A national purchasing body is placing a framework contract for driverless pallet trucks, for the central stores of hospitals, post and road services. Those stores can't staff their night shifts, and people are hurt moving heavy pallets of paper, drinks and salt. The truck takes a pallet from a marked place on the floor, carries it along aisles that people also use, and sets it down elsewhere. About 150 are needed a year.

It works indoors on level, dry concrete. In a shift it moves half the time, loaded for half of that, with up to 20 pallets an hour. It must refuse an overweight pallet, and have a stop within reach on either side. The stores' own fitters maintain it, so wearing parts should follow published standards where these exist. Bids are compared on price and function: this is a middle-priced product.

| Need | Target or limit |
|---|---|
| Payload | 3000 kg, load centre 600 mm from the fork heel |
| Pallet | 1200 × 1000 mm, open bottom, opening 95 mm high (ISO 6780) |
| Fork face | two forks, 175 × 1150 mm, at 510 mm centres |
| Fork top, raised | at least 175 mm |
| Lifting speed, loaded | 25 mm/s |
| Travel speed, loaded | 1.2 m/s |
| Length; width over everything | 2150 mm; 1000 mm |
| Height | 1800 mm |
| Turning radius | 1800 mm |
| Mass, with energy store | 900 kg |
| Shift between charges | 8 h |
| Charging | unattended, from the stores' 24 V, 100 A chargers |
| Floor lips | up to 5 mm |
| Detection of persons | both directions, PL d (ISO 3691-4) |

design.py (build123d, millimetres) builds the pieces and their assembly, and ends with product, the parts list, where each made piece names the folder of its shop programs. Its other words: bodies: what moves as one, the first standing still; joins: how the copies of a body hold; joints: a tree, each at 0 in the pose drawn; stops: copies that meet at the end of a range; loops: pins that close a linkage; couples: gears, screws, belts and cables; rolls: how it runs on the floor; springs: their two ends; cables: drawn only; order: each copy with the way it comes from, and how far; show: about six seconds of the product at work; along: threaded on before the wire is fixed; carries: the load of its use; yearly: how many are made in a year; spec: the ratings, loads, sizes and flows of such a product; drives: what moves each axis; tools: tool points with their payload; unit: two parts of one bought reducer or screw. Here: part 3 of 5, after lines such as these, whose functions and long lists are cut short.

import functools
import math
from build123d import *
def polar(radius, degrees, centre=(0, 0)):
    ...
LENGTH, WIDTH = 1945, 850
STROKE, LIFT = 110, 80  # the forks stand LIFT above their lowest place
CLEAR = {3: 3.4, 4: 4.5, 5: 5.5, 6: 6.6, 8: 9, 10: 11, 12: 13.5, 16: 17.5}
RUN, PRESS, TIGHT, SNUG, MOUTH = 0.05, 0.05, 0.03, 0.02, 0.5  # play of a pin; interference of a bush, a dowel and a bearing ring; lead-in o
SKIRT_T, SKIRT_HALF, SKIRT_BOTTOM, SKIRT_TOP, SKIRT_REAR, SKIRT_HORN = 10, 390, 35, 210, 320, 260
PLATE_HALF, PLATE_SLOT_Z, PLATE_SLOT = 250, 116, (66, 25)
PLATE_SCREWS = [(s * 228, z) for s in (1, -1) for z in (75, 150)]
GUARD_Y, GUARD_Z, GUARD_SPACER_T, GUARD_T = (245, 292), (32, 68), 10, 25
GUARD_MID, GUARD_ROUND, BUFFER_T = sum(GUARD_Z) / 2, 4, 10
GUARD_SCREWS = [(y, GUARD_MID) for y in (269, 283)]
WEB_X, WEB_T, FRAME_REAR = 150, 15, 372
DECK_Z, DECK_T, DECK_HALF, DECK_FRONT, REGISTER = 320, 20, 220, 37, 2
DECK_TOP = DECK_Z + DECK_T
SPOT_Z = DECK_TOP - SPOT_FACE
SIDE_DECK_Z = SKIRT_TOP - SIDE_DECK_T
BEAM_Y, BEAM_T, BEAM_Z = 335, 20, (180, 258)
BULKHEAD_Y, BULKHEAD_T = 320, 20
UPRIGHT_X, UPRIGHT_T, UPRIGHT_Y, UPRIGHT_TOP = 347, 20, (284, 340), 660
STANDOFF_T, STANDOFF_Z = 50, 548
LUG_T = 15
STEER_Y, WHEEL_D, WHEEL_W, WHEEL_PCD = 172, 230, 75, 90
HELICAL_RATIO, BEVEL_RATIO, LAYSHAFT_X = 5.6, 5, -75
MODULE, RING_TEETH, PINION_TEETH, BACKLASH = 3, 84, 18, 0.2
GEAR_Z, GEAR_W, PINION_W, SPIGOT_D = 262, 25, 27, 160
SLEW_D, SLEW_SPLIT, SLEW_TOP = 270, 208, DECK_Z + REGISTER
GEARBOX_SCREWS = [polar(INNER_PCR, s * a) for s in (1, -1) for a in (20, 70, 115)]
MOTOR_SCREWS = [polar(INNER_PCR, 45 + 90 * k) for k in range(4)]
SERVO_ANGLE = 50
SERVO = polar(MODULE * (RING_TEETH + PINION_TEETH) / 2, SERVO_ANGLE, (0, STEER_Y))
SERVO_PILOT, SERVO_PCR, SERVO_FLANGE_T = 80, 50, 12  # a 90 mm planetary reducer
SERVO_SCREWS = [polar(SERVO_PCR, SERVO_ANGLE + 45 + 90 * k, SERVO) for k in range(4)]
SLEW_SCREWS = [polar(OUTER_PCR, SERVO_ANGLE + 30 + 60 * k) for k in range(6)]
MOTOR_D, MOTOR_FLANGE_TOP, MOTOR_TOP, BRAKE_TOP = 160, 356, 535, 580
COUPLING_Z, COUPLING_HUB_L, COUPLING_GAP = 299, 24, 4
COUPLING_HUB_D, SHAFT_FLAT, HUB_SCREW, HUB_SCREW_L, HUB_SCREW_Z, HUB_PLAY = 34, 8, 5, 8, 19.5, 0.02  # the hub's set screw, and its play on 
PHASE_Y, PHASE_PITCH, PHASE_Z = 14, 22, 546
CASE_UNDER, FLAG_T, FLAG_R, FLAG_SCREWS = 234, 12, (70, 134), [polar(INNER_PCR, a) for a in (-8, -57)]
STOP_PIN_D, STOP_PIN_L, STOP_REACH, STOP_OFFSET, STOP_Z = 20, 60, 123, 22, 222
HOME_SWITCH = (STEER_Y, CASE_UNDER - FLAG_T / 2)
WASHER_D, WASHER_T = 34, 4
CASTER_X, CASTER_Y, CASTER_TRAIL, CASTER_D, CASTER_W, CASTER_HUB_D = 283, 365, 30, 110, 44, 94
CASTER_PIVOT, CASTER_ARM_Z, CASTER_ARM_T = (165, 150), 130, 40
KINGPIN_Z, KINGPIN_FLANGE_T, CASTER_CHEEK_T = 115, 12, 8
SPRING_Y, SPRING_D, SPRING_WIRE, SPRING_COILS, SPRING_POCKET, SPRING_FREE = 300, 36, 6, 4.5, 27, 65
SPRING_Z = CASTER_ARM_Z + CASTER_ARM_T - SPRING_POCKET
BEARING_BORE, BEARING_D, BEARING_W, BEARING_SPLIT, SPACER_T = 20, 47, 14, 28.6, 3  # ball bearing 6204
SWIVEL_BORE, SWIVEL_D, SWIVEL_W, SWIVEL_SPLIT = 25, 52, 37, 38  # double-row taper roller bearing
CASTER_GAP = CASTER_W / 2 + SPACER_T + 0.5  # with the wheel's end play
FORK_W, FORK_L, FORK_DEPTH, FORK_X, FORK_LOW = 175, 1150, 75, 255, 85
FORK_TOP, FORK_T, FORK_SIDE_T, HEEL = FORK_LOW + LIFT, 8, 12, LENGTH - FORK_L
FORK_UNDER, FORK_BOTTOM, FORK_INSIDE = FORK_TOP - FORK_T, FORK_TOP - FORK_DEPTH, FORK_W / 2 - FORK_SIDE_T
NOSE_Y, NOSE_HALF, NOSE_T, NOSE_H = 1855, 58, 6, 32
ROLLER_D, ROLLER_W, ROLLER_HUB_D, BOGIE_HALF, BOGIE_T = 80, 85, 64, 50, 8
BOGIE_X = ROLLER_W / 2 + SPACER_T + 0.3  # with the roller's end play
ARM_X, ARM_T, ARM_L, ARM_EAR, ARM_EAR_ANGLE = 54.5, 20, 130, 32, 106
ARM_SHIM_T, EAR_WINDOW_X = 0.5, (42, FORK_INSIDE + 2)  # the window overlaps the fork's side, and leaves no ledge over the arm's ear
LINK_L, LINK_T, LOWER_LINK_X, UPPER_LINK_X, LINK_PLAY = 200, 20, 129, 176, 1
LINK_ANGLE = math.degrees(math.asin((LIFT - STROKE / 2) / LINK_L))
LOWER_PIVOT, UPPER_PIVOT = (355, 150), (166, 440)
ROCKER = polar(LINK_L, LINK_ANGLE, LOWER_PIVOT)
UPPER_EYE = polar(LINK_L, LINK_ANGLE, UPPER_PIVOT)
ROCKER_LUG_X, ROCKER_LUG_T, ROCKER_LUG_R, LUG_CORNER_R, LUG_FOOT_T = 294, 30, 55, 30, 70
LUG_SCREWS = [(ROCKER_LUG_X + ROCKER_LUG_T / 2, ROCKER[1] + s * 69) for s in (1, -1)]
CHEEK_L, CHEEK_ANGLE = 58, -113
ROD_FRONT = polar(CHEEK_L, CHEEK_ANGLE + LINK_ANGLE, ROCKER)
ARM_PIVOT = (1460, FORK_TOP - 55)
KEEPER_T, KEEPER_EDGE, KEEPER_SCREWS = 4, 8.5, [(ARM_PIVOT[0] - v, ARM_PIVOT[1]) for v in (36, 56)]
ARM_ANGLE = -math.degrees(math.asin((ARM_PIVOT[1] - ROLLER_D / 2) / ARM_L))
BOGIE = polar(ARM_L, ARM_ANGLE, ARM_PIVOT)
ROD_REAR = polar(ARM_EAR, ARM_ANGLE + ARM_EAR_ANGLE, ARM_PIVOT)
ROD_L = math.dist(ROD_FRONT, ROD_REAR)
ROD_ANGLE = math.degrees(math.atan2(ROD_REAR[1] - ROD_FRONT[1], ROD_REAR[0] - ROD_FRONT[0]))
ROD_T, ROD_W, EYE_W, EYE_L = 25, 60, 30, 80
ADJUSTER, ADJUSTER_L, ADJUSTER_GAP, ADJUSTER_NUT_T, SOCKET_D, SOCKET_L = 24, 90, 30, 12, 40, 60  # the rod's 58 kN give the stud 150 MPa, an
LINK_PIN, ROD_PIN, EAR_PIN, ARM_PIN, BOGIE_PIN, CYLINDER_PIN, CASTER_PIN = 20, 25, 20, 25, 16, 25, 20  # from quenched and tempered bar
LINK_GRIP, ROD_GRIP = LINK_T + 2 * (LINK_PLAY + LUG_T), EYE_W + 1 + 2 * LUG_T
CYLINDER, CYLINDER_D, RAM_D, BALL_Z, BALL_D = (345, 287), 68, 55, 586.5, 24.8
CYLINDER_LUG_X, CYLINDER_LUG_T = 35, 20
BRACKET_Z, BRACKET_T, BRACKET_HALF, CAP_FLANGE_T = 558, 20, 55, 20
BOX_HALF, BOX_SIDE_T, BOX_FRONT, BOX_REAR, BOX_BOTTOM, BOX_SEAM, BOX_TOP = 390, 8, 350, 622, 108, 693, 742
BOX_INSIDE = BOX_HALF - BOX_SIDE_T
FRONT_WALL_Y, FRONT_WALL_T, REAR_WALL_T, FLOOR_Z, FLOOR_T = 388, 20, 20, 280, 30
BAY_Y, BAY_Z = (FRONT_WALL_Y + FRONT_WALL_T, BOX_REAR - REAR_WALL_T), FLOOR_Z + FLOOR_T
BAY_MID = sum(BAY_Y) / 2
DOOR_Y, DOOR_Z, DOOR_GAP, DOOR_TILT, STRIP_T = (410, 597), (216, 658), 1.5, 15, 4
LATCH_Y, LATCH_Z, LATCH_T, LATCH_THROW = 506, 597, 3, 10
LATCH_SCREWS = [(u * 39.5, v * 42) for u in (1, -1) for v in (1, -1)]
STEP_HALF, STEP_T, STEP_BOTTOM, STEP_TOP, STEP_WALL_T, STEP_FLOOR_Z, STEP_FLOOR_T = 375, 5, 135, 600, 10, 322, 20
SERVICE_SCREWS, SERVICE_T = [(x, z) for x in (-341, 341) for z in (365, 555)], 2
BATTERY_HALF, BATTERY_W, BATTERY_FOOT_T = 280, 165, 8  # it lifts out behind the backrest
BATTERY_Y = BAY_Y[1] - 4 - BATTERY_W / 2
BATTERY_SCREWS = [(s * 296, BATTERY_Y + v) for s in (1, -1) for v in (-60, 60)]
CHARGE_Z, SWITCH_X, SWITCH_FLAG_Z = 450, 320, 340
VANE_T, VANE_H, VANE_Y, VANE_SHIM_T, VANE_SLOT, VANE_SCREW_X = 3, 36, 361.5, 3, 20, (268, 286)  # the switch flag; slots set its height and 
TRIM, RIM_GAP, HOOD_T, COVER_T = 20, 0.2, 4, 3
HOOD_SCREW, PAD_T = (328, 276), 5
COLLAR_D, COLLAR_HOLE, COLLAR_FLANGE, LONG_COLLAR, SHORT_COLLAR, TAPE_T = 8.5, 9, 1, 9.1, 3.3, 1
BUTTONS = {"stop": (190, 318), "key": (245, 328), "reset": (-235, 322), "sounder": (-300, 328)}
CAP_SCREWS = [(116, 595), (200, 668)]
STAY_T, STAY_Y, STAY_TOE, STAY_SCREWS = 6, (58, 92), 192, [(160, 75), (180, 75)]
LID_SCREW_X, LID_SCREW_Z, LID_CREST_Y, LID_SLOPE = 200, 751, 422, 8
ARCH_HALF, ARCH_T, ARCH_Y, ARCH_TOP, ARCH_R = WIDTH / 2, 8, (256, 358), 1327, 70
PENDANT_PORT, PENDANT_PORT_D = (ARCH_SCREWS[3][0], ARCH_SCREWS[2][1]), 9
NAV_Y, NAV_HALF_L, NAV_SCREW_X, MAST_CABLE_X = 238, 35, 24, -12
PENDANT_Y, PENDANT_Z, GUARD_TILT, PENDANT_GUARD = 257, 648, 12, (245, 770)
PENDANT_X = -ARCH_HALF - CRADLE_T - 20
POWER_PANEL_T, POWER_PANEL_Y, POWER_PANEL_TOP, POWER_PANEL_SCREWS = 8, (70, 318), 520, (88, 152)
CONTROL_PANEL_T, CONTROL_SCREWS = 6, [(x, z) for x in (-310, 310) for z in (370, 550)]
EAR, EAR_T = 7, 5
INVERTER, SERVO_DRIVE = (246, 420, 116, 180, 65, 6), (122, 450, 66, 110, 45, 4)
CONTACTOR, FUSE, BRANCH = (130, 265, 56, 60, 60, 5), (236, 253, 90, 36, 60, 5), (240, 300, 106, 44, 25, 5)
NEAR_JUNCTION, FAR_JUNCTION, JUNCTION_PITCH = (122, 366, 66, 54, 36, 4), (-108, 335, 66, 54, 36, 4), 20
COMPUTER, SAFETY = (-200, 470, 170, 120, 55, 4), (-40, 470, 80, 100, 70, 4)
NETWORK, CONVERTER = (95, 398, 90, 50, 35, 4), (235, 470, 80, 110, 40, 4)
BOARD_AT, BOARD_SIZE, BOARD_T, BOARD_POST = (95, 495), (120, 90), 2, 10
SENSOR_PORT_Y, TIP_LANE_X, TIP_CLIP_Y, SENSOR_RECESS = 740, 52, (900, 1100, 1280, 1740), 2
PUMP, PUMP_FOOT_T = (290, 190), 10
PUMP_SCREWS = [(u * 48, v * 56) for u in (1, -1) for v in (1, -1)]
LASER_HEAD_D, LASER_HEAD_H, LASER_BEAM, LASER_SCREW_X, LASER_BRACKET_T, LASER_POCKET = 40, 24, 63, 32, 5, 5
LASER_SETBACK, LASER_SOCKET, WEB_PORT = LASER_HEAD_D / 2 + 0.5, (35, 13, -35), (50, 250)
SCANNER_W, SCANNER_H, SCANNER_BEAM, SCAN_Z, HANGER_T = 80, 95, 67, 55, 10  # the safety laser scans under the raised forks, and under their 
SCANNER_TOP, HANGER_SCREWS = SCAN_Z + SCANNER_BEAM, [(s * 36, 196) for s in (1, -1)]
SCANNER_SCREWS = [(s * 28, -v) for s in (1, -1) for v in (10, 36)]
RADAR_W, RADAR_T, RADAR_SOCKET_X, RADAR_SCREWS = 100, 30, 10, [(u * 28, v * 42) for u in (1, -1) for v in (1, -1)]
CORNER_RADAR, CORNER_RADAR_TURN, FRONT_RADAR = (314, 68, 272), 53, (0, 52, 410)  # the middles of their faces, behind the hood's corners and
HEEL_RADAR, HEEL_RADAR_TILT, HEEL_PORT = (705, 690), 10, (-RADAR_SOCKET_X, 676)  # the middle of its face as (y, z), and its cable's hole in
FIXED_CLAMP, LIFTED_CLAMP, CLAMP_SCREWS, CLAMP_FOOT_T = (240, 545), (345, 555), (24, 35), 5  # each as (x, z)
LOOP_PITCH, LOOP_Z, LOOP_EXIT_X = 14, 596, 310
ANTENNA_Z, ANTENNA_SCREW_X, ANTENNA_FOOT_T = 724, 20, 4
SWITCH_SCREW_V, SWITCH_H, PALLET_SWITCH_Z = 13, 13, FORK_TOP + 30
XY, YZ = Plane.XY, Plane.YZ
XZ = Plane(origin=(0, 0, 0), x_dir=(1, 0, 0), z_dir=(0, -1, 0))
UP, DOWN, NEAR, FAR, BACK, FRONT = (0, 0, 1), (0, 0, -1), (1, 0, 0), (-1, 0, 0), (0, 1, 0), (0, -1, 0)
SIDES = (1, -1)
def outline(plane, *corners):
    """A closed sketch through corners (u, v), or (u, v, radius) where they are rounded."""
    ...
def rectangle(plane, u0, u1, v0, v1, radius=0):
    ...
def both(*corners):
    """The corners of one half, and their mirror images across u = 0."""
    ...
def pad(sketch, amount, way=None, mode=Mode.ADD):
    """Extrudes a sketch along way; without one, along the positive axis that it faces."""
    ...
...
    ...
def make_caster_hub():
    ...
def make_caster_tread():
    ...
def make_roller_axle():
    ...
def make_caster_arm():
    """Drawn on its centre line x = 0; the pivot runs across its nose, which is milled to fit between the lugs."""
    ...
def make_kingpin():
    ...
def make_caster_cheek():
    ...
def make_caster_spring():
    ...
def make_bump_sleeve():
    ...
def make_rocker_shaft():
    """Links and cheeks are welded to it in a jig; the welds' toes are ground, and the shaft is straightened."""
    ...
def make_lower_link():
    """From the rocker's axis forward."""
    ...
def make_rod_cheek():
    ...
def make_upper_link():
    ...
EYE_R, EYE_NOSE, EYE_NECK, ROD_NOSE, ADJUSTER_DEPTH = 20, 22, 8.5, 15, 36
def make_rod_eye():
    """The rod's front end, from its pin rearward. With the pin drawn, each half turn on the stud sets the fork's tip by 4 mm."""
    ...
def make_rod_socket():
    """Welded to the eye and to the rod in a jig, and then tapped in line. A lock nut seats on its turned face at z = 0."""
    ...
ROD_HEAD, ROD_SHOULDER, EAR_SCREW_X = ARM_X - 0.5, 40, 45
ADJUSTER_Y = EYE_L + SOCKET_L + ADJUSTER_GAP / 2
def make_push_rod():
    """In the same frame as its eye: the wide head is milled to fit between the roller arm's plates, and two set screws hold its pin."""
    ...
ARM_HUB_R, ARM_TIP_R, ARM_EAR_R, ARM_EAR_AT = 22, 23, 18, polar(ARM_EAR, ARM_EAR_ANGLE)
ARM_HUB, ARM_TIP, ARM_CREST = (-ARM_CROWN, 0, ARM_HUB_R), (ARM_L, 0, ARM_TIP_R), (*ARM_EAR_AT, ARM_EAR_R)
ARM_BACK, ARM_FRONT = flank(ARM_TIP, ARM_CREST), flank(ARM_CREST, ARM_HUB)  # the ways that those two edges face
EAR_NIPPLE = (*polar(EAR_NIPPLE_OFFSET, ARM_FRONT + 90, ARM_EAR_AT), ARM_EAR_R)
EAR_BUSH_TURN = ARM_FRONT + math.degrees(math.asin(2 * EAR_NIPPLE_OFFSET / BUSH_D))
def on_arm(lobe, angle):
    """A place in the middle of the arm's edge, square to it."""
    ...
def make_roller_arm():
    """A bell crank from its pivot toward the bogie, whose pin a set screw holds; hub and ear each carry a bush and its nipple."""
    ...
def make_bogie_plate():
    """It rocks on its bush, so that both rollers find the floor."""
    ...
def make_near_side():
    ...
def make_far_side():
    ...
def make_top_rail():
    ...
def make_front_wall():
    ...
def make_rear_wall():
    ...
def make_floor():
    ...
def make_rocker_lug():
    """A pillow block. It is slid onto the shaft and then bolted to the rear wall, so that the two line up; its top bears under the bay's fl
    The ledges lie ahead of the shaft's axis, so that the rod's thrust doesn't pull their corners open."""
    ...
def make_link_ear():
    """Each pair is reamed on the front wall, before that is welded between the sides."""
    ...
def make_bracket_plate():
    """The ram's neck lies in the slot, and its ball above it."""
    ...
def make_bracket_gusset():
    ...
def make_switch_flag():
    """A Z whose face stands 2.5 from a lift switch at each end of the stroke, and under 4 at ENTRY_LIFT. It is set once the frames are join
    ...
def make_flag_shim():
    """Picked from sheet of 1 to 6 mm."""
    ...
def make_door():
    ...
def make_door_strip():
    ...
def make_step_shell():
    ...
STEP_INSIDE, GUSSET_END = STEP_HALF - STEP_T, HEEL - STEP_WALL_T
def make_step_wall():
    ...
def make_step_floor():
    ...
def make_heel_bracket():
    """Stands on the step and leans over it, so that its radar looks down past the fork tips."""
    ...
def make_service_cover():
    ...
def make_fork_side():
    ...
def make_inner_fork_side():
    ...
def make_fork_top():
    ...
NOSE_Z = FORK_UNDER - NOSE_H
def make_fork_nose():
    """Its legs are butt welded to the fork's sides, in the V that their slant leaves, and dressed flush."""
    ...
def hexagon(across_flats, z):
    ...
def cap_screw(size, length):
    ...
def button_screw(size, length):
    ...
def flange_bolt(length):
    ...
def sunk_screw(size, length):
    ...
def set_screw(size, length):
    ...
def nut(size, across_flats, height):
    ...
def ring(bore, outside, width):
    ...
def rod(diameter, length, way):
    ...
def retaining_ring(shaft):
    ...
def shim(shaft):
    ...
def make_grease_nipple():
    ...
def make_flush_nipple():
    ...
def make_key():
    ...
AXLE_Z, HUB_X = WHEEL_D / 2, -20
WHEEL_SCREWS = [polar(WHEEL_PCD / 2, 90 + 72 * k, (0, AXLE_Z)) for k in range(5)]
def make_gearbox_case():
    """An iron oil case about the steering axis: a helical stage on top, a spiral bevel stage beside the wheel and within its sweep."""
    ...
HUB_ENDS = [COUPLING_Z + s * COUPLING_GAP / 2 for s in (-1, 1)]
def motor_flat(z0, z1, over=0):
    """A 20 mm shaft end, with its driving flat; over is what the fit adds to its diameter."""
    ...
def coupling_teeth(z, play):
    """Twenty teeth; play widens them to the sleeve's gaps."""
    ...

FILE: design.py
def make_coupling_hub():
    """From its end face at z = 0; the bore is 20 H7. The upper hub slides onto the motor's shaft, and a set screw locks it on the flat.
    The lower one lies in the gearbox's well, where no key reaches: it takes no screw, and is slid on hot. So no pressing force goes through a shaft's bearings.
    Its teeth are crowned, and rock in the sleeve"""
    with BuildPart() as hub:
        boss(COUPLING_HUB_D, (0, 0, 0), UP, COUPLING_HUB_L)
        pad(coupling_teeth(7, 0), 8)
        add(motor_flat(0, COUPLING_HUB_L), mode=Mode.SUBTRACT)
        boss(HUB_SCREW, (0, 0, HUB_SCREW_Z), NEAR, COUPLING_HUB_D, Mode.SUBTRACT)
    return hub.part


def make_coupling_sleeve():
    """Floats on the two hubs, and takes up 0.4 mm of offset and 1 degree between the motor on the deck and the gearbox on the slewing bearing."""
    rib = COUPLING_GAP / 2 - 0.2
    with BuildPart() as sleeve:
        boss(52, (0, 0, -19), UP, 38)
        holes(XY, 26, [(0, 0)])
        for z in (-19, rib):
            pad(coupling_teeth(z, 0.25), 19 - rib, mode=Mode.SUBTRACT)
    return sleeve.part


def make_gearbox_input():
    shoulder = HUB_ENDS[0] - COUPLING_HUB_L
    with BuildPart() as pinion:
        turned((0, 239), (11, 239), (11, 259), (24, 259), (24, 269), (13, 269), (13, shoulder), (0, shoulder))
        add(motor_flat(shoulder, HUB_ENDS[0], SNUG))  # 20 p6
    return pinion.part


def make_gearbox_layshaft():
    with BuildPart() as shaft:
        turned((0, 156), (9, 156), (13, 181), (15, 186), (15, 239), (63, 239), (63, 256), (0, 256))
    return shaft.part


def make_gearbox_output():
    """Wheel flange, shaft and bevel wheel, about z along the axle."""
    with BuildPart() as shaft:
        turned((0, -105), (25, -105), (25, -58), (42, -58), (42, -64.5), (66, -61), (66, -48.2), (25, -48.2), (25, -36), (60, -36), (60, HUB_X), (29.95, HUB_X), (29.95, HUB_X + 10), (0, HUB_X + 10))
        for y, z in WHEEL_SCREWS:
            boss(12, (y, z - AXLE_Z, HUB_X), DOWN, 16, Mode.SUBTRACT)
    return shaft.part


def make_drive_wheel():
    w = WHEEL_W / 2
    with BuildPart() as wheel:
        turned((30, HUB_X), (76, HUB_X), (80, -w), (AXLE_Z, -w, 6), (AXLE_Z, w, 6), (80, w), (74, HUB_X + 14), (30, HUB_X + 14))
        holes(XY, CLEAR[12], [(y, z - AXLE_Z) for y, z in WHEEL_SCREWS])
    return wheel.part


INNER_TOP = SLEW_TOP - 3
SLEW_SEAT = INNER_TOP - 11


def make_slewing_inner():
    with BuildPart() as inner:
        boss(SLEW_SPLIT, (0, 0, GEAR_Z + GEAR_W), UP, INNER_TOP - GEAR_Z - GEAR_W)
        holes(XY, SPIGOT_D, [(0, 0)])
        holes(XY, CLEAR[10], GEARBOX_SCREWS)
        for x, y in GEARBOX_SCREWS:
            boss(18, (x, y, SLEW_SEAT), UP, 20, Mode.SUBTRACT)
    return inner.part


def make_slewing_outer():
    with BuildPart() as outer:
        boss(SLEW_D, (0, 0, 290), UP, SLEW_TOP - 290)
        holes(XY, SLEW_SPLIT + 0.2, [(0, 0)])
        holes(XY, 10, SLEW_SCREWS)
    return outer.part


def make_traction_stator():
    r = MOTOR_D / 2
    with BuildPart() as motor:
        turned((10.1, 326), (SPIGOT_D / 2 - 0.05, 326), (SPIGOT_D / 2 - 0.05, SPOT_Z), (103, SPOT_Z), (103, MOTOR_FLANGE_TOP), (r, MOTOR_FLANGE_TOP), (r, MOTOR_TOP, 6), (10.1, MOTOR_TOP),
               (10.1, 515), (45, 515), (45, 365), (10.1, 365))
        holes(XY, CLEAR[10], MOTOR_SCREWS)
        block(56, r, PHASE_Y - 33, PHASE_Y + 33, MOTOR_TOP - 8, PHASE_Z + 11, 3)  # terminals U, V, W
    return motor.part


def make_traction_rotor():
    shoulder = HUB_ENDS[1] + COUPLING_HUB_L
    with BuildPart() as rotor:
        turned((0, shoulder), (10, shoulder), (10, 370), (44.5, 370), (44.5, 510), (10, 510), (10, 552), (42, 552), (42, 560), (10, 560), (10, 605), (0, 605))
        add(motor_flat(HUB_ENDS[1], shoulder, -HUB_PLAY))  # 20 g6
    return rotor.part


def make_traction_brake():
    with BuildPart() as brake:
        turned((10.5, MOTOR_TOP), (54, MOTOR_TOP), (54, BRAKE_TOP, 3), (10.5, BRAKE_TOP), (10.5, 560.3), (44, 560.3), (44, 551.7), (10.5, 551.7))
    return brake.part


def make_traction_encoder():
    with BuildPart() as encoder:
        turned((10.1, BRAKE_TOP), (29, BRAKE_TOP), (29, 614, 3), (0, 614), (0, 606), (10.1, 606))
        boss(14, (0, 0, 614), UP, 8)
    return encoder.part


SERVO_TOP, PINION_Z = 540, GEAR_Z - 1


def make_steering_reducer():
    with BuildPart() as reducer:
        block(-45, 45, -45, 45, SPOT_Z, DECK_TOP + SERVO_FLANGE_T, 8)
        turned((0, DECK_TOP - 10), (SERVO_PILOT / 2, DECK_TOP - 10), (SERVO_PILOT / 2, 430, 4), (0, 430))
        boss(25.1, (0, 0, 320), UP, 80, Mode.SUBTRACT)
        holes(XY, CLEAR[6], [polar(SERVO_PCR, 45 + 90 * k) for k in range(4)])
    return reducer.part


def make_steering_motor():
    with BuildPart() as motor:
        block(-30, 30, -30, 30, 430, SERVO_TOP - 25, 8)
        boss(54, (0, 0, SERVO_TOP - 25), UP, 25)
        block(-10, 10, -42, -30, 480, 505, 2)
    return motor.part


def make_steering_shaft():
    r = PINION_BORE / 2 - 0.01
    with BuildPart() as shaft:
        turned((4, PINION_Z + 0.5), (r, PINION_Z + 0.5), (r, PINION_Z + PINION_W), (12.5, PINION_Z + PINION_W), (12.5, 399.5), (0, 399.5), (0, PINION_Z + 18), (4, PINION_Z + 18))
        pad(slot(YZ.offset(KEY_FOOT), (0, PINION_Z + PINION_W / 2), KEY_W, KEY_L), KEY_W, mode=Mode.SUBTRACT)
    return shaft.part


RAM_FOOT, BARREL_TOP, PORT_Z, PORT_WAY = 385, 465, 365, Vector(-0.8, -0.6, 0)


def make_cylinder_barrel():
    """A single-acting plunger cylinder; the ram's collar ends the stroke at the floor and at the gland."""
    floor, gland, r = RAM_FOOT - LIFT, RAM_FOOT - LIFT + STROKE + 12, CYLINDER_D / 2
    with BuildPart() as barrel:
        turned((0, 264), (r, 264, 3), (r, BARREL_TOP, 2), (RAM_D / 2 + 0.05, BARREL_TOP), (RAM_D / 2 + 0.05, gland), (29.5, gland), (29.5, floor), (0, floor))
        holes(YZ, CYLINDER_PIN, [(0, CYLINDER[1])])
        boss(20, PORT_WAY * (r - 2) + (0, 0, PORT_Z), PORT_WAY, 12)  # G1/4 port
    return barrel.part


def make_cylinder_ram():
    with BuildPart() as ram:
        turned((0, RAM_FOOT), (29.3, RAM_FOOT), (29.3, RAM_FOOT + 12), (RAM_D / 2, RAM_FOOT + 12), (RAM_D / 2, BRACKET_Z - 8), (12, BRACKET_Z - 4), (8.5, BRACKET_Z - 4), (8.5, BALL_Z), (0, BALL_Z))
        add(Pos(0, 0, BALL_Z) * Solid.make_sphere(BALL_D / 2))
    return ram.part


def make_power_unit():
    """Foot, tank, valve block with the lowering solenoid, and the pump motor with its starter."""
    with BuildPart() as unit:
        block(-60, 60, -68, 68, 0, PUMP_FOOT_T, 10)
        block(-56, 56, -44, 44, PUMP_FOOT_T, 120, 16)
        block(-52, 52, -44, 44, 120, 170, 4)
        turned((0, 170), (55, 170), (55, 318, 10), (0, 318))
        boss(34, (0, -44, 145), FRONT, 42)
        boss(20, (20, 44, 150), BACK, 14)
        block(-22, 22, -86, -50, 230, 290, 5)
        holes(XY, CLEAR[8], PUMP_SCREWS)
    return unit.part


# ---------------------------------------------------------------- bought electrics and fittings; under the covers
BATTERY_DECK, BATTERY_TOP, CHARGE_PORT_Z = 640, 710, 676
BATTERY_SOCKET_X, POLE_PITCH = 248, 44
KEY_INLET, DATA_OUTLET, LOGIC_OUTLET = ((170, BATTERY_Y + v) for v in (-60, 0, 60))


def make_battery():
    front, rear = BATTERY_Y - BATTERY_W / 2, BATTERY_Y + BATTERY_W / 2
    with BuildPart() as battery:  # a steel case with a raised cover over the management board
        block(-BATTERY_HALF, BATTERY_HALF, front, rear, BAY_Z, BATTERY_DECK, 6)
        block(-BATTERY_HALF, 110, front, rear, BATTERY_DECK, BATTERY_TOP, 6)
        block(-BATTERY_HALF - 30, BATTERY_HALF + 30, front + 3, rear - 3, BAY_Z, BAY_Z + BATTERY_FOOT_T, 6)
        block(200, BATTERY_SOCKET_X, BATTERY_Y - 36, BATTERY_Y + 36, BATTERY_DECK, BATTERY_DECK + 32, 3)  # keyed power socket, behind the door
        block(-BATTERY_HALF - 14, -BATTERY_HALF, BAY_MID - 35, BAY_MID + 35, CHARGE_PORT_Z - 16, CHARGE_PORT_Z + 16)  # charging socket
        for socket in (KEY_INLET, DATA_OUTLET, LOGIC_OUTLET):
            boss(20, (*socket, BATTERY_DECK), UP, 20)
        for s in SIDES:  # lifting eyes
            pad(outline(XZ.offset(4 - BATTERY_Y), *((s * 80 + u, *v) for u, *v in both((24, BATTERY_TOP), (24, BATTERY_TOP + 42, 20)))), 8)
        holes(XZ, 22, [(s * 80, BATTERY_TOP + 19) for s in SIDES])
        holes(XY, CLEAR[10], BATTERY_SCREWS)
    return battery.part


def electric_module(module, fins=0, studs=(), sockets=()):
    """A cased unit on z = 0 with two ears, its power studs and its keyed sockets."""
    _, _, width, height, depth, screw = module
    with BuildPart() as unit:
        block(-width / 2 - 2 * EAR, width / 2 + 2 * EAR, -height / 2, height / 2, 0, EAR_T, 3)
        block(-width / 2, width / 2, -height / 2, height / 2, EAR_T, depth, 3)
        for k in range(fins):
            x = (k - (fins - 1) / 2) * 12
            block(x - 3, x + 3, -height / 2 + 30, height / 2, depth - 12, depth, mode=Mode.SUBTRACT)
        for u, v in studs:
            boss(14, (u, v, depth), UP, 16)
        for u, v in sockets:
            block(u - 11, u + 11, v - 8, v + 8, depth, depth + 14, 2)
        holes(XY, CLEAR[screw], [(s * (width / 2 + EAR), 0) for s in SIDES])
    return unit.part


def make_inverter():
    return electric_module(INVERTER, studs=[(-35, -70), (39, -70), (-22, 70), (0, 70), (22, 70)], sockets=[(-36, -20), (-36, 15)])


def make_servo_drive():
    return electric_module(SERVO_DRIVE, sockets=[(-16, 40), (16, 40), (0, 0), (0, -40)])


def make_contactor():
    return electric_module(CONTACTOR, studs=[(20, -12), (20, 14)], sockets=[(0, -18)])


def make_fuse():
    return electric_module(FUSE, studs=[(-32, 0), (32, 0)])


def make_branch_fuses():
    return electric_module(BRANCH, studs=[(10, 0), (45, 0)], sockets=[(-40, 12), (-40, -12)])


def make_computer():
    return electric_module(COMPUTER, fins=13, sockets=[(u, -46) for u in (-60, -20, 20, 60)])


def make_safety_controller():
    return electric_module(SAFETY, sockets=[(u, v) for u in (-22, 22) for v in (-36, 0, 36)])


def make_network_unit():
    return electric_module(NETWORK, sockets=[(u, v) for u in (-28, 28) for v in (-12, 12)])


def make_converter():
    return electric_module(CONVERTER, fins=5, sockets=[(-22, -42), (22, -42)])


def make_junction_box():
    depth = NEAR_JUNCTION[4]
    with BuildPart() as box:
        add(electric_module(NEAR_JUNCTION))
        for u in (-1, 0, 1):
            for v in (-1, 0, 1):
                boss(14, (u * JUNCTION_PITCH, v * JUNCTION_PITCH, depth), UP, 10)
    return box.part


def make_board_post():
    with BuildPart() as post:  # M3, male below and female above
        pad(hexagon(5.5, 0), BOARD_POST)
        boss(3, (0, 0, 0), DOWN, 5)
        boss(3, (0, 0, BOARD_POST), DOWN, 7, Mode.SUBTRACT)
    return post.part


def make_block_switch():
    with BuildPart() as switch:
        block(-8, 8, -18, 18, 0, 4, 2)
        block(-8, 8, -8, 8, 4, SWITCH_H, 2)
        holes(XY, CLEAR[4], [(0, s * SWITCH_SCREW_V) for s in SIDES])
    return switch.part


def make_low_laser():
    """Hangs head down from z = 0, wholly behind steel, and scans through a slot toward -y."""
    r, neck, (x, y, z) = LASER_HEAD_D / 2, LASER_HEAD_H / 2 - LASER_BEAM, LASER_SOCKET
    with BuildPart() as laser:
        block(-40, 40, -r, r, -5, 0, 5)
        block(-25, 25, -r, r, neck, -5, 3)
        turned((0, neck - LASER_HEAD_H), (r - 3, neck - LASER_HEAD_H), (r - 0.5, neck), (0, neck))
        boss(12, (x, y, z), FAR, 12)
        holes(XY, CLEAR[5], [(s * LASER_SCREW_X, 0) for s in SIDES])
    return laser.part


def make_safety_laser():
    """Hangs head down from z = 0 by the threads in its back at y = 0, and scans toward +y."""
    r, neck = SCANNER_W / 2, -50
    with BuildPart() as laser:
        block(-r, r, 0, SCANNER_W, neck, 0, 8)
        add(Pos(0, r, neck) * Rot(180, 0, 0) * Solid.make_cone(r - 2, r - 10, SCANNER_H + neck))
        boss(14, (0, r, 0), UP, 10)
        for u, v in SCANNER_SCREWS:
            boss(5, (u, 0, v), BACK, 9, Mode.SUBTRACT)
    return laser.part


def make_safety_radar():
    """Looks toward -y from its face at y = 0, three of the four through the plastic hood; the two sockets carry its bus in and out."""
    with BuildPart() as radar:
        pad(rectangle(XZ, -RADAR_W / 2, RADAR_W / 2, -RADAR_W / 2, RADAR_W / 2, 10), RADAR_T)
        for u, v in RADAR_SCREWS:
            boss(8, (u, 0, v), BACK, 5, Mode.SUBTRACT)
        holes(XZ, CLEAR[4], RADAR_SCREWS)
        for s in SIDES:
            boss(12, (s * RADAR_SOCKET_X, RADAR_T / 2, RADAR_W / 2), UP, 8)
    return radar.part


def make_nav_laser():
    """Has no rotor: its window stands close behind the head's front slot, which leaves it its whole field."""
    with BuildPart() as laser:
        block(-47, 47, -NAV_HALF_L, NAV_HALF_L, 0, 43, 6)
        pad(slot(XZ.offset(NAV_HALF_L), (0, 27), 64, 18), 1, BACK, Mode.SUBTRACT)
        for s in SIDES:
            boss(4, (s * NAV_SCREW_X, 0, 0), UP, 9, Mode.SUBTRACT)
    return laser.part


def make_antenna():
    """Its foot lies on z = 0; its blade stands along y, above the steel and under the plastic lid."""
    with BuildPart() as antenna:
        block(-28, 28, -10, 10, 0, ANTENNA_FOOT_T, 4)
        block(-12, 12, -12, 48, 0, 10, 5)
        holes(XY, CLEAR[4], [(s * ANTENNA_SCREW_X, 0) for s in SIDES])
    return antenna.part


def panel_control(*head):
    """A 22 mm control: its head's half section stands on z = 0, its threaded body hangs below."""
    with BuildPart() as control:
        turned((0, -42), (9, -42), (9, -24), (11, -24), (11, 0), *head)
    return control.part


def make_stop_button():
    return panel_control((16, 0), (16, 9), (13, 9), (13, 17), (24, 20, 2), (24, 30, 6), (0, 33))


def make_key_switch():
    with BuildPart() as switch:
        add(panel_control((14, 0), (14, 4), (0, 4)))
        pad(rectangle(XZ.offset(1), -7, 7, 3, 20, 2), 2)
    return switch.part


def make_reset_button():
    return panel_control((20, 0), (20, 4, 2), (10, 4), (10, 6), (0, 6))


def make_sounder():
    return panel_control((22, 0), (22, 7, 3), (0, 7))


def make_charge_contacts():
    with BuildPart() as contacts:
        block(-72, 72, -35, 35, 0, 8, 8)
        block(-43, 43, -23, 23, -20, 0, 6)
        for s in SIDES:
            block(s * 24 - 16, s * 24 + 16, -26, 26, 8, 12, 3)
        holes(XY, CLEAR[6], [(s * 62, 0) for s in SIDES])
    return contacts.part


def make_latch():
    """A flush paddle latch on z = 0; y points up, to its bolt."""
    with BuildPart() as latch:
        block(-46, 46, -56, 54, 0, LATCH_T, 12)
        block(-32, 32, -33, 41, -20, 0, 4)
        block(-29, 29, -30, 38, -16, LATCH_T, 3, Mode.SUBTRACT)
        block(-27, 27, -8, 38, -1, 2, 2)
        block(-20, 20, 18, 40, -20, 0)
        block(-9.1, 9.1, 30, 45, -18.1, 0.1 - BOX_SIDE_T - STRIP_T, mode=Mode.SUBTRACT)
        block(-12.1, 12.1, 32 - LATCH_THROW, 36, -18.1, 0.1 - BOX_SIDE_T - STRIP_T, mode=Mode.SUBTRACT)
        holes(XY, CLEAR[4], LATCH_SCREWS)
    return latch.part


def make_latch_bolt():
    """The paddle draws it back against the latch's own spring; its nose is bevelled to slam shut."""
    face = -BOX_SIDE_T - STRIP_T
    with BuildPart() as bolt:
        pad(outline(YZ.offset(-9), (32, face), (32, -18), (50, -18), (59, face - 1), (59, face)), 18)
        block(-12, 12, 32, 36, -18, face)
    return bolt.part


def make_pendant():
    with BuildPart() as pendant:
        block(-20, 20, -22, 22, 0, 76, 7)
        fillet(pendant.faces().sort_by(Axis.Z)[0].edges(), 4)
        for z in (18, 38, 58):
            boss(13, (-20, 0, z), FAR, 4)
        boss(20, (0, 0, 76), DOWN, 12, Mode.SUBTRACT)
        boss(16, (0, 0, 0), UP, 12, Mode.SUBTRACT)
    return pendant.part


def make_pendant_button():
    with BuildPart() as button:
        turned((0, 66), (10, 66), (10, 76), (12, 76), (12, 80), (17.5, 82, 1), (17.5, 92, 5), (0, 94))
    return button.part


@functools.cache
def grommet(hole, wall):
    """A rubber sleeve in a cable hole, with its flange on z = 0."""
    r = hole / 2
    with BuildPart() as sleeve:
        turned((r - 2, -wall), (r - 0.5, -wall), (r + 0.1, 1 - wall), (r + 0.1, 0), (r + 3, 0), (r + 3, 2, 1), (r - 2, 2))
    return sleeve.part


def make_cable_clip():
    with BuildPart() as clip:
        block(-4, 4, -5, 5, -5, 0)
        block(-10, 10, -8, 8, -1, 0, 2)
        window(rectangle(XZ, -1.9, 1.9, -3.9, 0))
    return clip.part


def make_loop_clamp():
    """On z = 0, with its foot along x. Its rubber-lined strap snaps shut over four cables that run along y."""
    with BuildPart() as clamp:
        block(-18, 18, -10, 10, 0, 38)
        block(18, CLAMP_SCREWS[1] + 6, -10, 10, 0, CLAMP_FOOT_T)
        window(rectangle(XZ, -LOOP_PITCH, LOOP_PITCH, LOOP_PITCH / 2, 2.5 * LOOP_PITCH, 5))
        holes(XY, CLEAR[5], [(u, 0) for u in CLAMP_SCREWS])
    return clamp.part


def make_cord_grip():
    r = PENDANT_PORT_D / 2 + 0.1
    with BuildPart() as grip:  # takes the pull on the pendant's cable
        turned((3.1, -ARCH_T), (r - 0.5, -ARCH_T), (r, 1 - ARCH_T), (r, 0), (7, 0), (7, 2, 1), (3.1, 2))
    return grip.part


def make_pendant_boot():
    with BuildPart() as boot:
        turned((0, -36), (6, -36), (9, -16), (10, -14), (10, 0), (8, 0), (8, 10), (0, 10))
    return boot.part


# ---------------------------------------------------------------- places
def plate_at(side, inner, thickness, centre=0):
    """A plate that lies from inner outward, on one side of a centre line."""
    return Pos(centre + span(side, inner, thickness), 0, 0)


def swung(x, point, angle):
    return Pos(x, *point) * Rot(angle, 0, 0)


def across(side, y, thickness):
    """A cross plate drawn for the near side, turned round for the far one."""
    return Pos(0, y, 0) if side > 0 else Pos(0, y + thickness, 0) * Rot(0, 0, 180)


def along_x(x, point, side):
    return at((x, *point), (side, 0, 0))


def on_power_panel(u, v, z=0):
    return Location(Plane(origin=(DECK_HALF + POWER_PANEL_T + z, u, v), x_dir=BACK, z_dir=NEAR))


def on_control_panel(u, v, z=0):
    return Location(Plane(origin=(u, BOX_REAR + CONTROL_PANEL_T + z, v), x_dir=FAR, z_dir=BACK))


def on_door(u, v, z=0):
    return Location(Plane(origin=(BOX_HALF + z, LATCH_Y + u, LATCH_Z + v), x_dir=BACK, z_dir=NEAR))


def on_steering(x=0, y=0, z=0):
    return Pos(x, STEER_Y + y, z)


PAIRS = [(s, t) for s in SIDES for t in SIDES]
ROLLERS = [(s * FORK_X, BOGIE[0] + t * BOGIE_HALF, BOGIE[1]) for s in SIDES for t in (-1, 1)]
CASTER_WHEELS = [(s * CASTER_X, CASTER_Y + CASTER_TRAIL, CASTER_D / 2) for s in SIDES]
WHEELS = [(at(p, NEAR), ROLLER_W) for p in ROLLERS] + [(at(p, NEAR), CASTER_W) for p in CASTER_WHEELS]
BEARINGS = [place * Pos(0, 0, z) for place, w in WHEELS for z in (w / 2 - BEARING_W, -w / 2)]
SWIVELS = [Pos(s * CASTER_X, CASTER_Y, CASTER_ARM_Z) for s in SIDES]
LINK_PINS = [along_x(s * (WEB_X + WEB_T), LOWER_PIVOT, -s) for s in SIDES] + [along_x(s * (UPPER_LINK_X - LINK_PLAY - LUG_T), p, s) for p in (UPPER_PIVOT, UPPER_EYE) for s in SIDES]
ROD_PINS = [along_x(s * (FORK_X - ROD_GRIP / 2 - SHIM_T), ROD_FRONT, s) for s in SIDES]  # their shims lie under their heads, clear of the thrust rings
CASTER_PINS = [along_x(s * (CASTER_X - ROD_GRIP / 2), CASTER_PIVOT, s) for s in SIDES]
CASTER_AXLES = [along_x(x - s * CASTER_GRIP / 2, (y, z), s) for s, (x, y, z) in zip(SIDES, CASTER_WHEELS)]
CYLINDER_PIN_PLACE = along_x(CYLINDER_GRIP / 2, CYLINDER, -1)
PIN_ENDS = [p * Pos(0, 0, grip) for places, grip in ((LINK_PINS, LINK_GRIP), (CASTER_AXLES, CASTER_GRIP), (CASTER_PINS, ROD_GRIP)) for p in places]
CLIP = END_PLAY + 0.05
ROD_PLACES = [swung(s * FORK_X, ROD_FRONT, ROD_ANGLE) for s in SIDES]
ARM_PLACES = [swung(s * FORK_X + span(t, ARM_X, ARM_T), ARM_PIVOT, ARM_ANGLE) for s, t in PAIRS]
SERVO_PLACE = Pos(*SERVO, 0) * Rot(0, 0, SERVO_ANGLE)
PINION_TURN = 180 / PINION_TEETH + SERVO_ANGLE % (360 / RING_TEETH) * RING_TEETH / PINION_TEETH
PINION_PLACE = SERVO_PLACE * Rot(0, 0, PINION_TURN)
AXLE_PLACE = on_steering(z=AXLE_Z) * at((0, 0, 0), NEAR)
PUMP_PLACE = Pos(-PUMP[0], PUMP[1], SKIRT_TOP)
CHARGE_PLACE = Location(Plane(origin=(-BOX_HALF, BAY_MID, CHARGE_Z), x_dir=BACK, z_dir=FAR))
SWITCH_PLACES = [along_x(WEB_X, HOME_SWITCH, -1)] + [Location(Plane(origin=(SWITCH_X, BULKHEAD_Y + BULKHEAD_T, z), x_dir=FAR, z_dir=BACK)) for z in LIFT_SWITCH_Z]
STOP_PINS = [along_x(-STOP_REACH, (STEER_Y + STOP_OFFSET, STOP_Z), -1), at((-STOP_OFFSET, STEER_Y + STOP_REACH, STOP_Z), BACK)]
LASER_PLACE = Pos(0, SKIRT_T - LASER_POCKET + LASER_SETBACK, PLATE_SLOT_Z + LASER_BEAM)
SCANNER_PLACE = Pos(0, BEAM_Y + BEAM_T + HANGER_T, SCANNER_TOP)
RADAR_TURNS = [CORNER_RADAR_TURN, -CORNER_RADAR_TURN, 0]
RADAR_PLACES = [Pos(*p) * Rot(0, 0, turn) for p, turn in zip((CORNER_RADAR, (-CORNER_RADAR[0], *CORNER_RADAR[1:]), FRONT_RADAR), RADAR_TURNS)]
RADAR_PLACES += [swung(0, HEEL_RADAR, 180 - HEEL_RADAR_TILT)]  # looks rearward, with its sockets down
LOOP_CLAMPS = [Location(Plane(origin=(s * x, y, z), x_dir=(s * way, 0, 0), z_dir=(0, way, 0)))
               for (x, z), y, way in ((FIXED_CLAMP, BULKHEAD_Y + BULKHEAD_T, 1), (LIFTED_CLAMP, FRONT_WALL_Y, -1)) for s in SIDES]
ANTENNA_PLACE = Location(Plane(origin=(0, BAY_Y[0], ANTENNA_Z), x_dir=FAR, z_dir=BACK))

CONTROL_PLATE_PLACE = hood_deck(*BUTTONS["stop"]) * Pos(-Vector(*BUTTONS["stop"]))
PENDANT_PLACE = Pos(PENDANT_X, PENDANT_Y, PENDANT_Z)
COVER_SEATS = [along_x(s * (UPRIGHT_X + UPRIGHT_T), HOOD_SCREW, s) for s in SIDES] + [at((s * LID_SCREW_X, BOX_REAR, LID_SCREW_Z), BACK) for s in SIDES]
INSERT_PLACE = DISH_PLACE * Pos(0, 14, 0)
BUFFER_SEATS = [at((s * (WIDTH - GUARD_T) / 2, GUARD_Y[0], GUARD_MID), FRONT) for s in SIDES]
CAP_SEATS = [cap_side(s) * along_x(-s * COVER_T, p, s) for s in SIDES for p in CAP_SCREWS]
SENSOR_L, SENSOR_NUT_T = 45, 4
SENSOR_SEATS = [(at((x, y - SENSOR_RECESS, z), BACK), wall - SENSOR_RECESS)
                for x, y, z, wall in [*((s * FORK_X, LENGTH, NOSE_Z + NOSE_H / 2, NOSE_T) for s in SIDES), (0, HEEL, PALLET_SWITCH_Z, STEP_WALL_T)]]

if __name__ == "__main__":
    def copies(piece, places):
        return [place * piece for place in places]

    assembly = Compound(children=[
        Pos(0, 0, DECK_Z) * make_deck(),  # Deck-1
        *copies(make_web(), [plate_at(s, WEB_X, WEB_T) for s in SIDES]),  # Web
        Pos(0, BEAM_Y, 0) * make_beam(),  # Cross beam-1
        *copies(make_cylinder_lug(), [plate_at(s, CYLINDER_LUG_X, CYLINDER_LUG_T) for s in SIDES]),  # Cylinder lug
        *copies(make_link_lug(), [plate_at(s, LOWER_LINK_X - LINK_PLAY - LUG_T, LUG_T) for s in SIDES]),  # Link lug
        Pos(0, SKIRT_T, 0) * make_front_rail(),  # Front rail-1
        *copies(make_side_deck(), [Pos(0, 0, SIDE_DECK_Z), Pos(0, 0, SKIRT_TOP) * Rot(0, 180, 0)]),  # Side deck
        Pos() * make_near_skirt(),  # Near skirt-1
        Pos() * make_far_skirt(),  # Far skirt-1
        *copies(make_bulkhead(), [across(s, BULKHEAD_Y, BULKHEAD_T) for s in SIDES]),  # Bulkhead
        *copies(make_upright(), [plate_at(s, UPRIGHT_X, UPRIGHT_T) for s in SIDES]),  # Upright
        *copies(make_standoff(), [plate_at(s, UPRIGHT_X + UPRIGHT_T, STANDOFF_T) for s in SIDES]),  # Arch seat
        *copies(make_link_post(), [plate_at(t, LINK_T / 2 + LINK_PLAY, LUG_T, s * (UPPER_LINK_X + LINK_T / 2)) for s, t in PAIRS]),  # Link post
        cap_side(1) * make_near_stay(),  # Near stay-1
        cap_side(-1) * make_far_stay(),  # Far stay-1
        *copies(cap_screw(6, 20), [Pos(s * x, y, DECK_TOP + STAY_T) for s in SIDES for x, y in STAY_SCREWS]),  # Stay screw
        *copies(make_caster_lug(), [plate_at(t, EYE_W / 2 + 0.5, LUG_T, s * CASTER_X) for s, t in PAIRS]),  # Caster lug
        LASER_PLACE * make_laser_bracket(),  # Laser bracket-1
        *copies(make_radar_plate(), [p * Pos(0, RADAR_T, 0) for p in RADAR_PLACES[:2]]),  # Radar plate
        Pos() * make_front_plate(),  # Front plate-1
        *copies(sunk_screw(10, 20), [at((x, 0, z), FRONT) for x, z in PLATE_SCREWS]),  # Front plate screw
        *copies(make_guard_spacer(), [plate_at(s, SKIRT_HALF, GUARD_SPACER_T) for s in SIDES]),  # Guard spacer
        *copies(make_guard_shoe(), [Pos(s * (WIDTH - GUARD_T) / 2, 0, GUARD_MID) * Rot(0, 90 - 90 * s, 0) for s in SIDES]),  # Guard shoe
        *copies(button_screw(6, 30), [along_x(s * (SKIRT_HALF - SKIRT_T), p, -s) for s in SIDES for p in GUARD_SCREWS]),  # Guard screw
        *copies(make_guard_buffer(), BUFFER_SEATS),  # Guard buffer
        *copies(button_screw(6, 18), [p * Pos(0, 0, LONG_COLLAR + COLLAR_FLANGE) for p in BUFFER_SEATS]),  # Buffer screw

        on_steering() * make_gearbox_case(),  # Gearbox case-1
        on_steering() * make_gearbox_input(),  # Gearbox input-1
        on_steering(LAYSHAFT_X) * make_gearbox_layshaft(),  # Gearbox layshaft-1
        AXLE_PLACE * make_gearbox_output(),  # Gearbox output-1
        AXLE_PLACE * make_drive_wheel(),  # Drive wheel-1
        *copies(cap_screw(12, 30), [on_steering() * along_x(HUB_X + 14, p, 1) for p in WHEEL_SCREWS]),  # Wheel screw
        on_steering(z=GEAR_Z) * make_ring_gear(),  # Ring gear-1
        on_steering() * make_slewing_inner(),  # Slewing inner ring-1
        on_steering() * make_slewing_outer(),  # Slewing outer ring-1
        *copies(cap_screw(10, 65), [on_steering(*p, SLEW_SEAT) for p in GEARBOX_SCREWS]),  # Gearbox screw
        *copies(cap_screw(10, 40), [on_steering(*p, DECK_TOP) for p in SLEW_SCREWS]),  # Slewing screw
        *copies(make_coupling_hub(), [on_steering(z=z) * Rot(turn, 0, 0) for z, turn in zip(HUB_ENDS, (180, 0))]),  # Coupling hub
        on_steering() * along_x(SHAFT_FLAT + HUB_SCREW_L, (0, HUB_ENDS[1] + HUB_SCREW_Z), 1) * set_screw(HUB_SCREW, HUB_SCREW_L),  # Coupling screw-1
        on_steering(z=COUPLING_Z) * make_coupling_sleeve(),  # Coupling sleeve-1
        on_steering() * make_traction_stator(),  # Traction stator-1
        on_steering() * make_traction_rotor(),  # Traction rotor-1
        on_steering() * make_traction_brake(),  # Traction brake-1
        on_steering() * make_traction_encoder(),  # Traction encoder-1
        *copies(cap_screw(10, 30), [on_steering(*p, MOTOR_FLANGE_TOP) for p in MOTOR_SCREWS]),  # Motor screw
        on_steering(z=CASE_UNDER - FLAG_T) * make_steering_flag(),  # Steering flag-1
        *copies(cap_screw(8, 25), [on_steering() * at((*p, CASE_UNDER - FLAG_T), DOWN) for p in FLAG_SCREWS]),  # Flag screw
        *copies(rod(STOP_PIN_D, STOP_PIN_L, UP), STOP_PINS),  # Stop pin
        SERVO_PLACE * make_steering_reducer(),  # Steering reducer-1
        SERVO_PLACE * make_steering_motor(),  # Steering motor-1
        PINION_PLACE * make_steering_shaft(),  # Steering shaft-1
        *copies(cap_screw(6, 25), [Pos(*p, DECK_TOP + SERVO_FLANGE_T) for p in SERVO_SCREWS]),  # Servo screw
        PINION_PLACE * Pos(0, 0, PINION_Z + PINION_W / 2) * make_key(),  # Pinion key-1
        PINION_PLACE * Pos(0, 0, PINION_Z) * make_pinion(),  # Pinion-1
        *copies(make_end_washer(), [Pos(*SERVO, PINION_Z - WASHER_T)] + [p * Pos(0, 0, SWIVEL_W) for p in SWIVELS]),  # End washer
        *copies(cap_screw(8, 16), [at((*SERVO, PINION_Z - WASHER_T), DOWN)] + [p * Pos(0, 0, SWIVEL_W + WASHER_T) for p in SWIVELS]),  # End screw

        *copies(make_caster_arm(), [Pos(s * CASTER_X, 0, 0) for s in SIDES]),  # Caster arm
        *copies(make_caster_bush(), [along_x(s * CASTER_X - EYE_W / 2, CASTER_PIVOT, 1) for s in SIDES]),  # Caster bush
        *copies(make_caster_pin(), CASTER_PINS),  # Caster pin
        *copies(make_caster_spring(), [Pos(s * CASTER_X, SPRING_Y, SPRING_Z) for s in SIDES]),  # Caster spring
        *copies(make_bump_sleeve(), [Pos(s * CASTER_X, SPRING_Y, SPRING_Z) for s in SIDES]),  # Bump sleeve
        *copies(cap_screw(12, 100), [Pos(s * CASTER_X, SPRING_Y, SKIRT_TOP) for s in SIDES]),  # Droop screw
        *copies(nut(12, 18, 10.8), [at((s * CASTER_X, SPRING_Y, CASTER_ARM_Z), DOWN) for s in SIDES]),  # Droop nut
        *copies(make_kingpin(), [Pos(s * CASTER_X, CASTER_Y, KINGPIN_Z) for s in SIDES]),  # Kingpin
        *copies(ring(SWIVEL_BORE, SWIVEL_SPLIT, SWIVEL_W), SWIVELS),  # Swivel inner ring
        *copies(ring(SWIVEL_SPLIT + 0.2, SWIVEL_D, SWIVEL_W), SWIVELS),  # Swivel outer ring
        *copies(make_caster_cheek(), [plate_at(t, CASTER_GAP, CASTER_CHEEK_T, s * CASTER_X) * Pos(0, CASTER_Y, 0) for s, t in PAIRS]),  # Caster cheek
        *copies(make_caster_axle(), CASTER_AXLES),  # Caster axle
        *copies(make_caster_hub(), [place for place, _ in WHEELS[4:]]),  # Caster hub
        *copies(make_caster_tread(), [place for place, _ in WHEELS[4:]]),  # Caster tread
        *copies(ring(BEARING_BORE, BEARING_SPLIT, BEARING_W), BEARINGS),  # Bearing inner ring
        *copies(ring(BEARING_SPLIT + 0.6, BEARING_D, BEARING_W), BEARINGS),  # Bearing outer ring
        *copies(make_bearing_spacer(), [place * Pos(0, 0, z) for place, w in WHEELS for z in (w / 2, -w / 2 - SPACER_T)]),  # Bearing spacer

        Pos(0, BAY_Y[1], 0) * make_rear_wall(),  # Rear wall-1
        Pos(0, 0, FLOOR_Z) * make_floor(),  # Bay floor-1
        Pos(0, FRONT_WALL_Y, 0) * make_front_wall(),  # Front wall-1
        Pos(BOX_INSIDE, 0, 0) * make_near_side(),  # Near side-1
        Pos(-BOX_HALF, 0, 0) * make_far_side(),  # Far side-1
        *copies(make_top_rail(), [plate_at(s, BOX_INSIDE, STRIP_T) for s in SIDES]),  # Top rail
        *copies(make_rocker_lug(), [plate_at(s, ROCKER_LUG_X, ROCKER_LUG_T) for s in SIDES]),  # Rocker lug
        *copies(cap_screw(16, 90), [at((s * x, BAY_Y[1] - LUG_FOOT_T, z), FRONT) for s in SIDES for x, z in LUG_SCREWS]),  # Lug screw
        *copies(make_link_ear(), [plate_at(t, LINK_T / 2 + LINK_PLAY, LUG_T, s * (UPPER_LINK_X + LINK_T / 2)) for s, t in PAIRS]),  # Link ear
        Pos(0, 0, BRACKET_Z) * make_bracket_plate(),  # Bracket plate-1
        *copies(make_bracket_gusset(), [plate_at(s, BRACKET_HALF - LUG_T, LUG_T) for s in SIDES]),  # Bracket gusset
        Pos(0, FRONT_WALL_Y - VANE_SHIM_T, SWITCH_FLAG_Z) * make_flag_shim(),  # Flag shim-1
        Pos(0, 0, SWITCH_FLAG_Z) * make_switch_flag(),  # Switch flag-1
        *copies(flange_bolt(20), [at((x, FRONT_WALL_Y - VANE_SHIM_T - VANE_T, SWITCH_FLAG_Z), FRONT) for x in VANE_SCREW_X]),  # Flag bolt
        *copies(make_fork_side(), [plate_at(s, FORK_INSIDE, FORK_SIDE_T, s * FORK_X) for s in SIDES]),  # Fork side
        *copies(make_inner_fork_side(), [plate_at(-s, FORK_INSIDE, FORK_SIDE_T, s * FORK_X) for s in SIDES]),  # Inner fork side
        *copies(make_fork_top(), [Pos(s * FORK_X, 0, FORK_UNDER) for s in SIDES]),  # Fork top
        *copies(make_fork_nose(), [Pos(s * FORK_X, 0, 0) for s in SIDES]),  # Fork nose
        Pos() * make_step_shell(),  # Step shell-1
        Pos(0, GUSSET_END, 0) * make_step_wall(),  # Step wall-1
        Pos(0, 0, STEP_FLOOR_Z) * make_step_floor(),  # Step floor-1
        Pos() * make_heel_bracket(),  # Heel bracket-1
        Pos(0, HEEL, 0) * make_service_cover(),  # Service cover-1
        *copies(button_screw(5, 8), [at((x, HEEL + SERVICE_T, z), BACK) for x, z in SERVICE_SCREWS]),  # Service screw
        Pos(BOX_INSIDE, 0, 0) * make_door(),  # Door-1
        *copies(make_door_strip(), [Pos(BOX_INSIDE - STRIP_T, 0, z) for z in (DOOR_Z[0] - 8, DOOR_Z[1] - 9)]),  # Door strip
        on_door(0, 0) * make_latch(),  # Paddle latch-1
        on_door(0, 0) * make_latch_bolt(),  # Latch bolt-1
        *copies(button_screw(4, 8), [on_door(u, v, LATCH_T) for u, v in LATCH_SCREWS]),  # Latch screw

        swung(0, ROCKER, LINK_ANGLE) * make_rocker_shaft(),  # Rocker shaft-1
        *copies(make_thrust_ring(), [along_x(s * (FORK_X + ROD_GRIP / 2), ROCKER, s) for s in SIDES]),  # Thrust ring
        *copies(make_shaft_bush(), [along_x(s * ROCKER_LUG_X, ROCKER, s) for s in SIDES]),  # Shaft bush
        *copies(make_lower_link(), [swung(span(s, LOWER_LINK_X, LINK_T), ROCKER, LINK_ANGLE) for s in SIDES]),  # Lower link
        *copies(make_rod_cheek(), [swung(s * FORK_X + span(s * t, EYE_W / 2 + 0.5, LUG_T), ROCKER, CHEEK_ANGLE + LINK_ANGLE) for s, t in PAIRS]),  # Rod cheek
        *copies(make_upper_link(), [swung(span(s, UPPER_LINK_X, LINK_T), UPPER_PIVOT, LINK_ANGLE) for s in SIDES]),  # Upper link
        *copies(make_link_bush(), [along_x(s * x, p, s) for x, p in ((LOWER_LINK_X, LOWER_PIVOT), (UPPER_LINK_X, UPPER_PIVOT), (UPPER_LINK_X, UPPER_EYE)) for s in SIDES]),  # Link bush
        *copies(make_link_pin(), LINK_PINS),  # Link pin
        *copies(shim(LINK_PIN), PIN_ENDS),  # Shim 20
        *copies(retaining_ring(LINK_PIN), [p * Pos(0, 0, CLIP) for p in PIN_ENDS]),  # Circlip 20
        *copies(make_rod_eye(), ROD_PLACES),  # Rod eye
        *copies(make_rod_socket(), [p * at((0, ADJUSTER_Y + t * ADJUSTER_GAP / 2, 0), (0, t, 0)) for p in ROD_PLACES for t in (-1, 1)]),  # Rod socket
        *copies(rod(ADJUSTER, ADJUSTER_L, DOWN), [p * at((0, ADJUSTER_Y + ADJUSTER_L / 2, 0), BACK) for p in ROD_PLACES]),  # Adjuster stud
        *copies(nut(ADJUSTER, 36, ADJUSTER_NUT_T), [p * at((0, ADJUSTER_Y + t * ADJUSTER_GAP / 2, 0), (0, -t, 0)) for p in ROD_PLACES for t in (-1, 1)]),  # Adjuster nut
        *copies(make_push_rod(), ROD_PLACES),  # Push rod
        *copies(make_rod_bush(), [p * at((-EYE_W / 2, 0, 0), NEAR, 180) for p in ROD_PLACES]),  # Rod bush
        *copies(make_rod_pin(), ROD_PINS),  # Rod pin
        *copies(make_roller_arm(), ARM_PLACES),  # Roller arm
        *copies(make_cross_pin(), [along_x(s * FORK_X - CROSS_PIN_L / 2, BOGIE, 1) for s in SIDES]),  # Cross pin
        *copies(make_ear_pin(), [along_x(s * FORK_X - CROSS_PIN_L / 2, ROD_REAR, 1) for s in SIDES]),  # Ear pin
        *copies(make_arm_pin(), [along_x(s * (FORK_X + FORK_W / 2), ARM_PIVOT, -s) for s in SIDES]),  # Arm pin
        *copies(make_arm_bush(), [p * at((0, 0, 0), NEAR, ARM_FRONT) for p in ARM_PLACES]),  # Arm bush
        *copies(make_ear_bush(), [p * at((0, *ARM_EAR_AT), NEAR, EAR_BUSH_TURN) for p in ARM_PLACES]),  # Ear bush
        *copies(ring(ARM_PIN + 0.1, DIN_988[ARM_PIN], ARM_SHIM_T), [along_x(s * FORK_X + t * FORK_INSIDE, ARM_PIVOT, -t) for s, t in PAIRS]),  # Arm shim
        *copies(make_grease_nipple(), [p * on_arm(lobe, ARM_FRONT) for p in ARM_PLACES for lobe in (EAR_NIPPLE, ARM_HUB)] + [p * at((0, -EYE_NOSE, 0), FRONT) for p in ROD_PLACES]),  # Grease nipple
        *copies(make_flush_nipple(), [along_x(s * FORK_X + t * CROSS_PIN_L / 2, BOGIE, t) for s, t in PAIRS]),  # Flush nipple
        *copies(make_pin_keeper(), [plate_at(-s, FORK_W / 2, KEEPER_T, s * FORK_X) for s in SIDES]),  # Pin keeper
        *copies(button_screw(6, 16), [along_x(s * (FORK_X - FORK_W / 2 - KEEPER_T), p, -s) for s in SIDES for p in KEEPER_SCREWS]),  # Keeper screw
        *copies(set_screw(6, 20), [p * on_arm(ARM_TIP, ARM_BACK) * Pos(0, 0, (BOGIE_PIN - RUN) / 2 + 20 - ARM_TIP_R) for p in ARM_PLACES]),  # Bogie screw
        *copies(nut(6, 10, 3.2), [p * on_arm(ARM_TIP, ARM_BACK) for p in ARM_PLACES]),  # Bogie nut
        *copies(set_screw(8, 30), [p * at((t * EAR_SCREW_X, ROD_L - (EAR_PIN - RUN) / 2 - 30, 0), FRONT) for p in ROD_PLACES for t in SIDES]),  # Ear screw
        *copies(make_bogie_plate(), [swung(s * FORK_X + span(t, BOGIE_X, BOGIE_T), BOGIE, 0) for s, t in PAIRS]),  # Bogie plate
        *copies(make_bogie_bush(), [along_x(s * FORK_X + t * BOGIE_X, BOGIE, t) for s, t in PAIRS]),  # Bogie bush
        *copies(make_roller_axle(), [place for place, _ in WHEELS[:4]]),  # Roller axle
        *copies(make_roller_hub(), [place for place, _ in WHEELS[:4]]),  # Roller hub
        *copies(make_roller_tread(), [place for place, _ in WHEELS[:4]]),  # Roller tread
        Pos(0, CYLINDER[0], 0) * make_cylinder_barrel(),  # Cylinder barrel-1
        Pos(0, CYLINDER[0], 0) * make_cylinder_ram(),  # Cylinder ram-1

        CYLINDER_PIN_PLACE * make_cylinder_pin(),  # Cylinder pin-1
        *copies(shim(CYLINDER_PIN), [CYLINDER_PIN_PLACE * Pos(0, 0, CYLINDER_GRIP), *ROD_PINS]),  # Shim 25
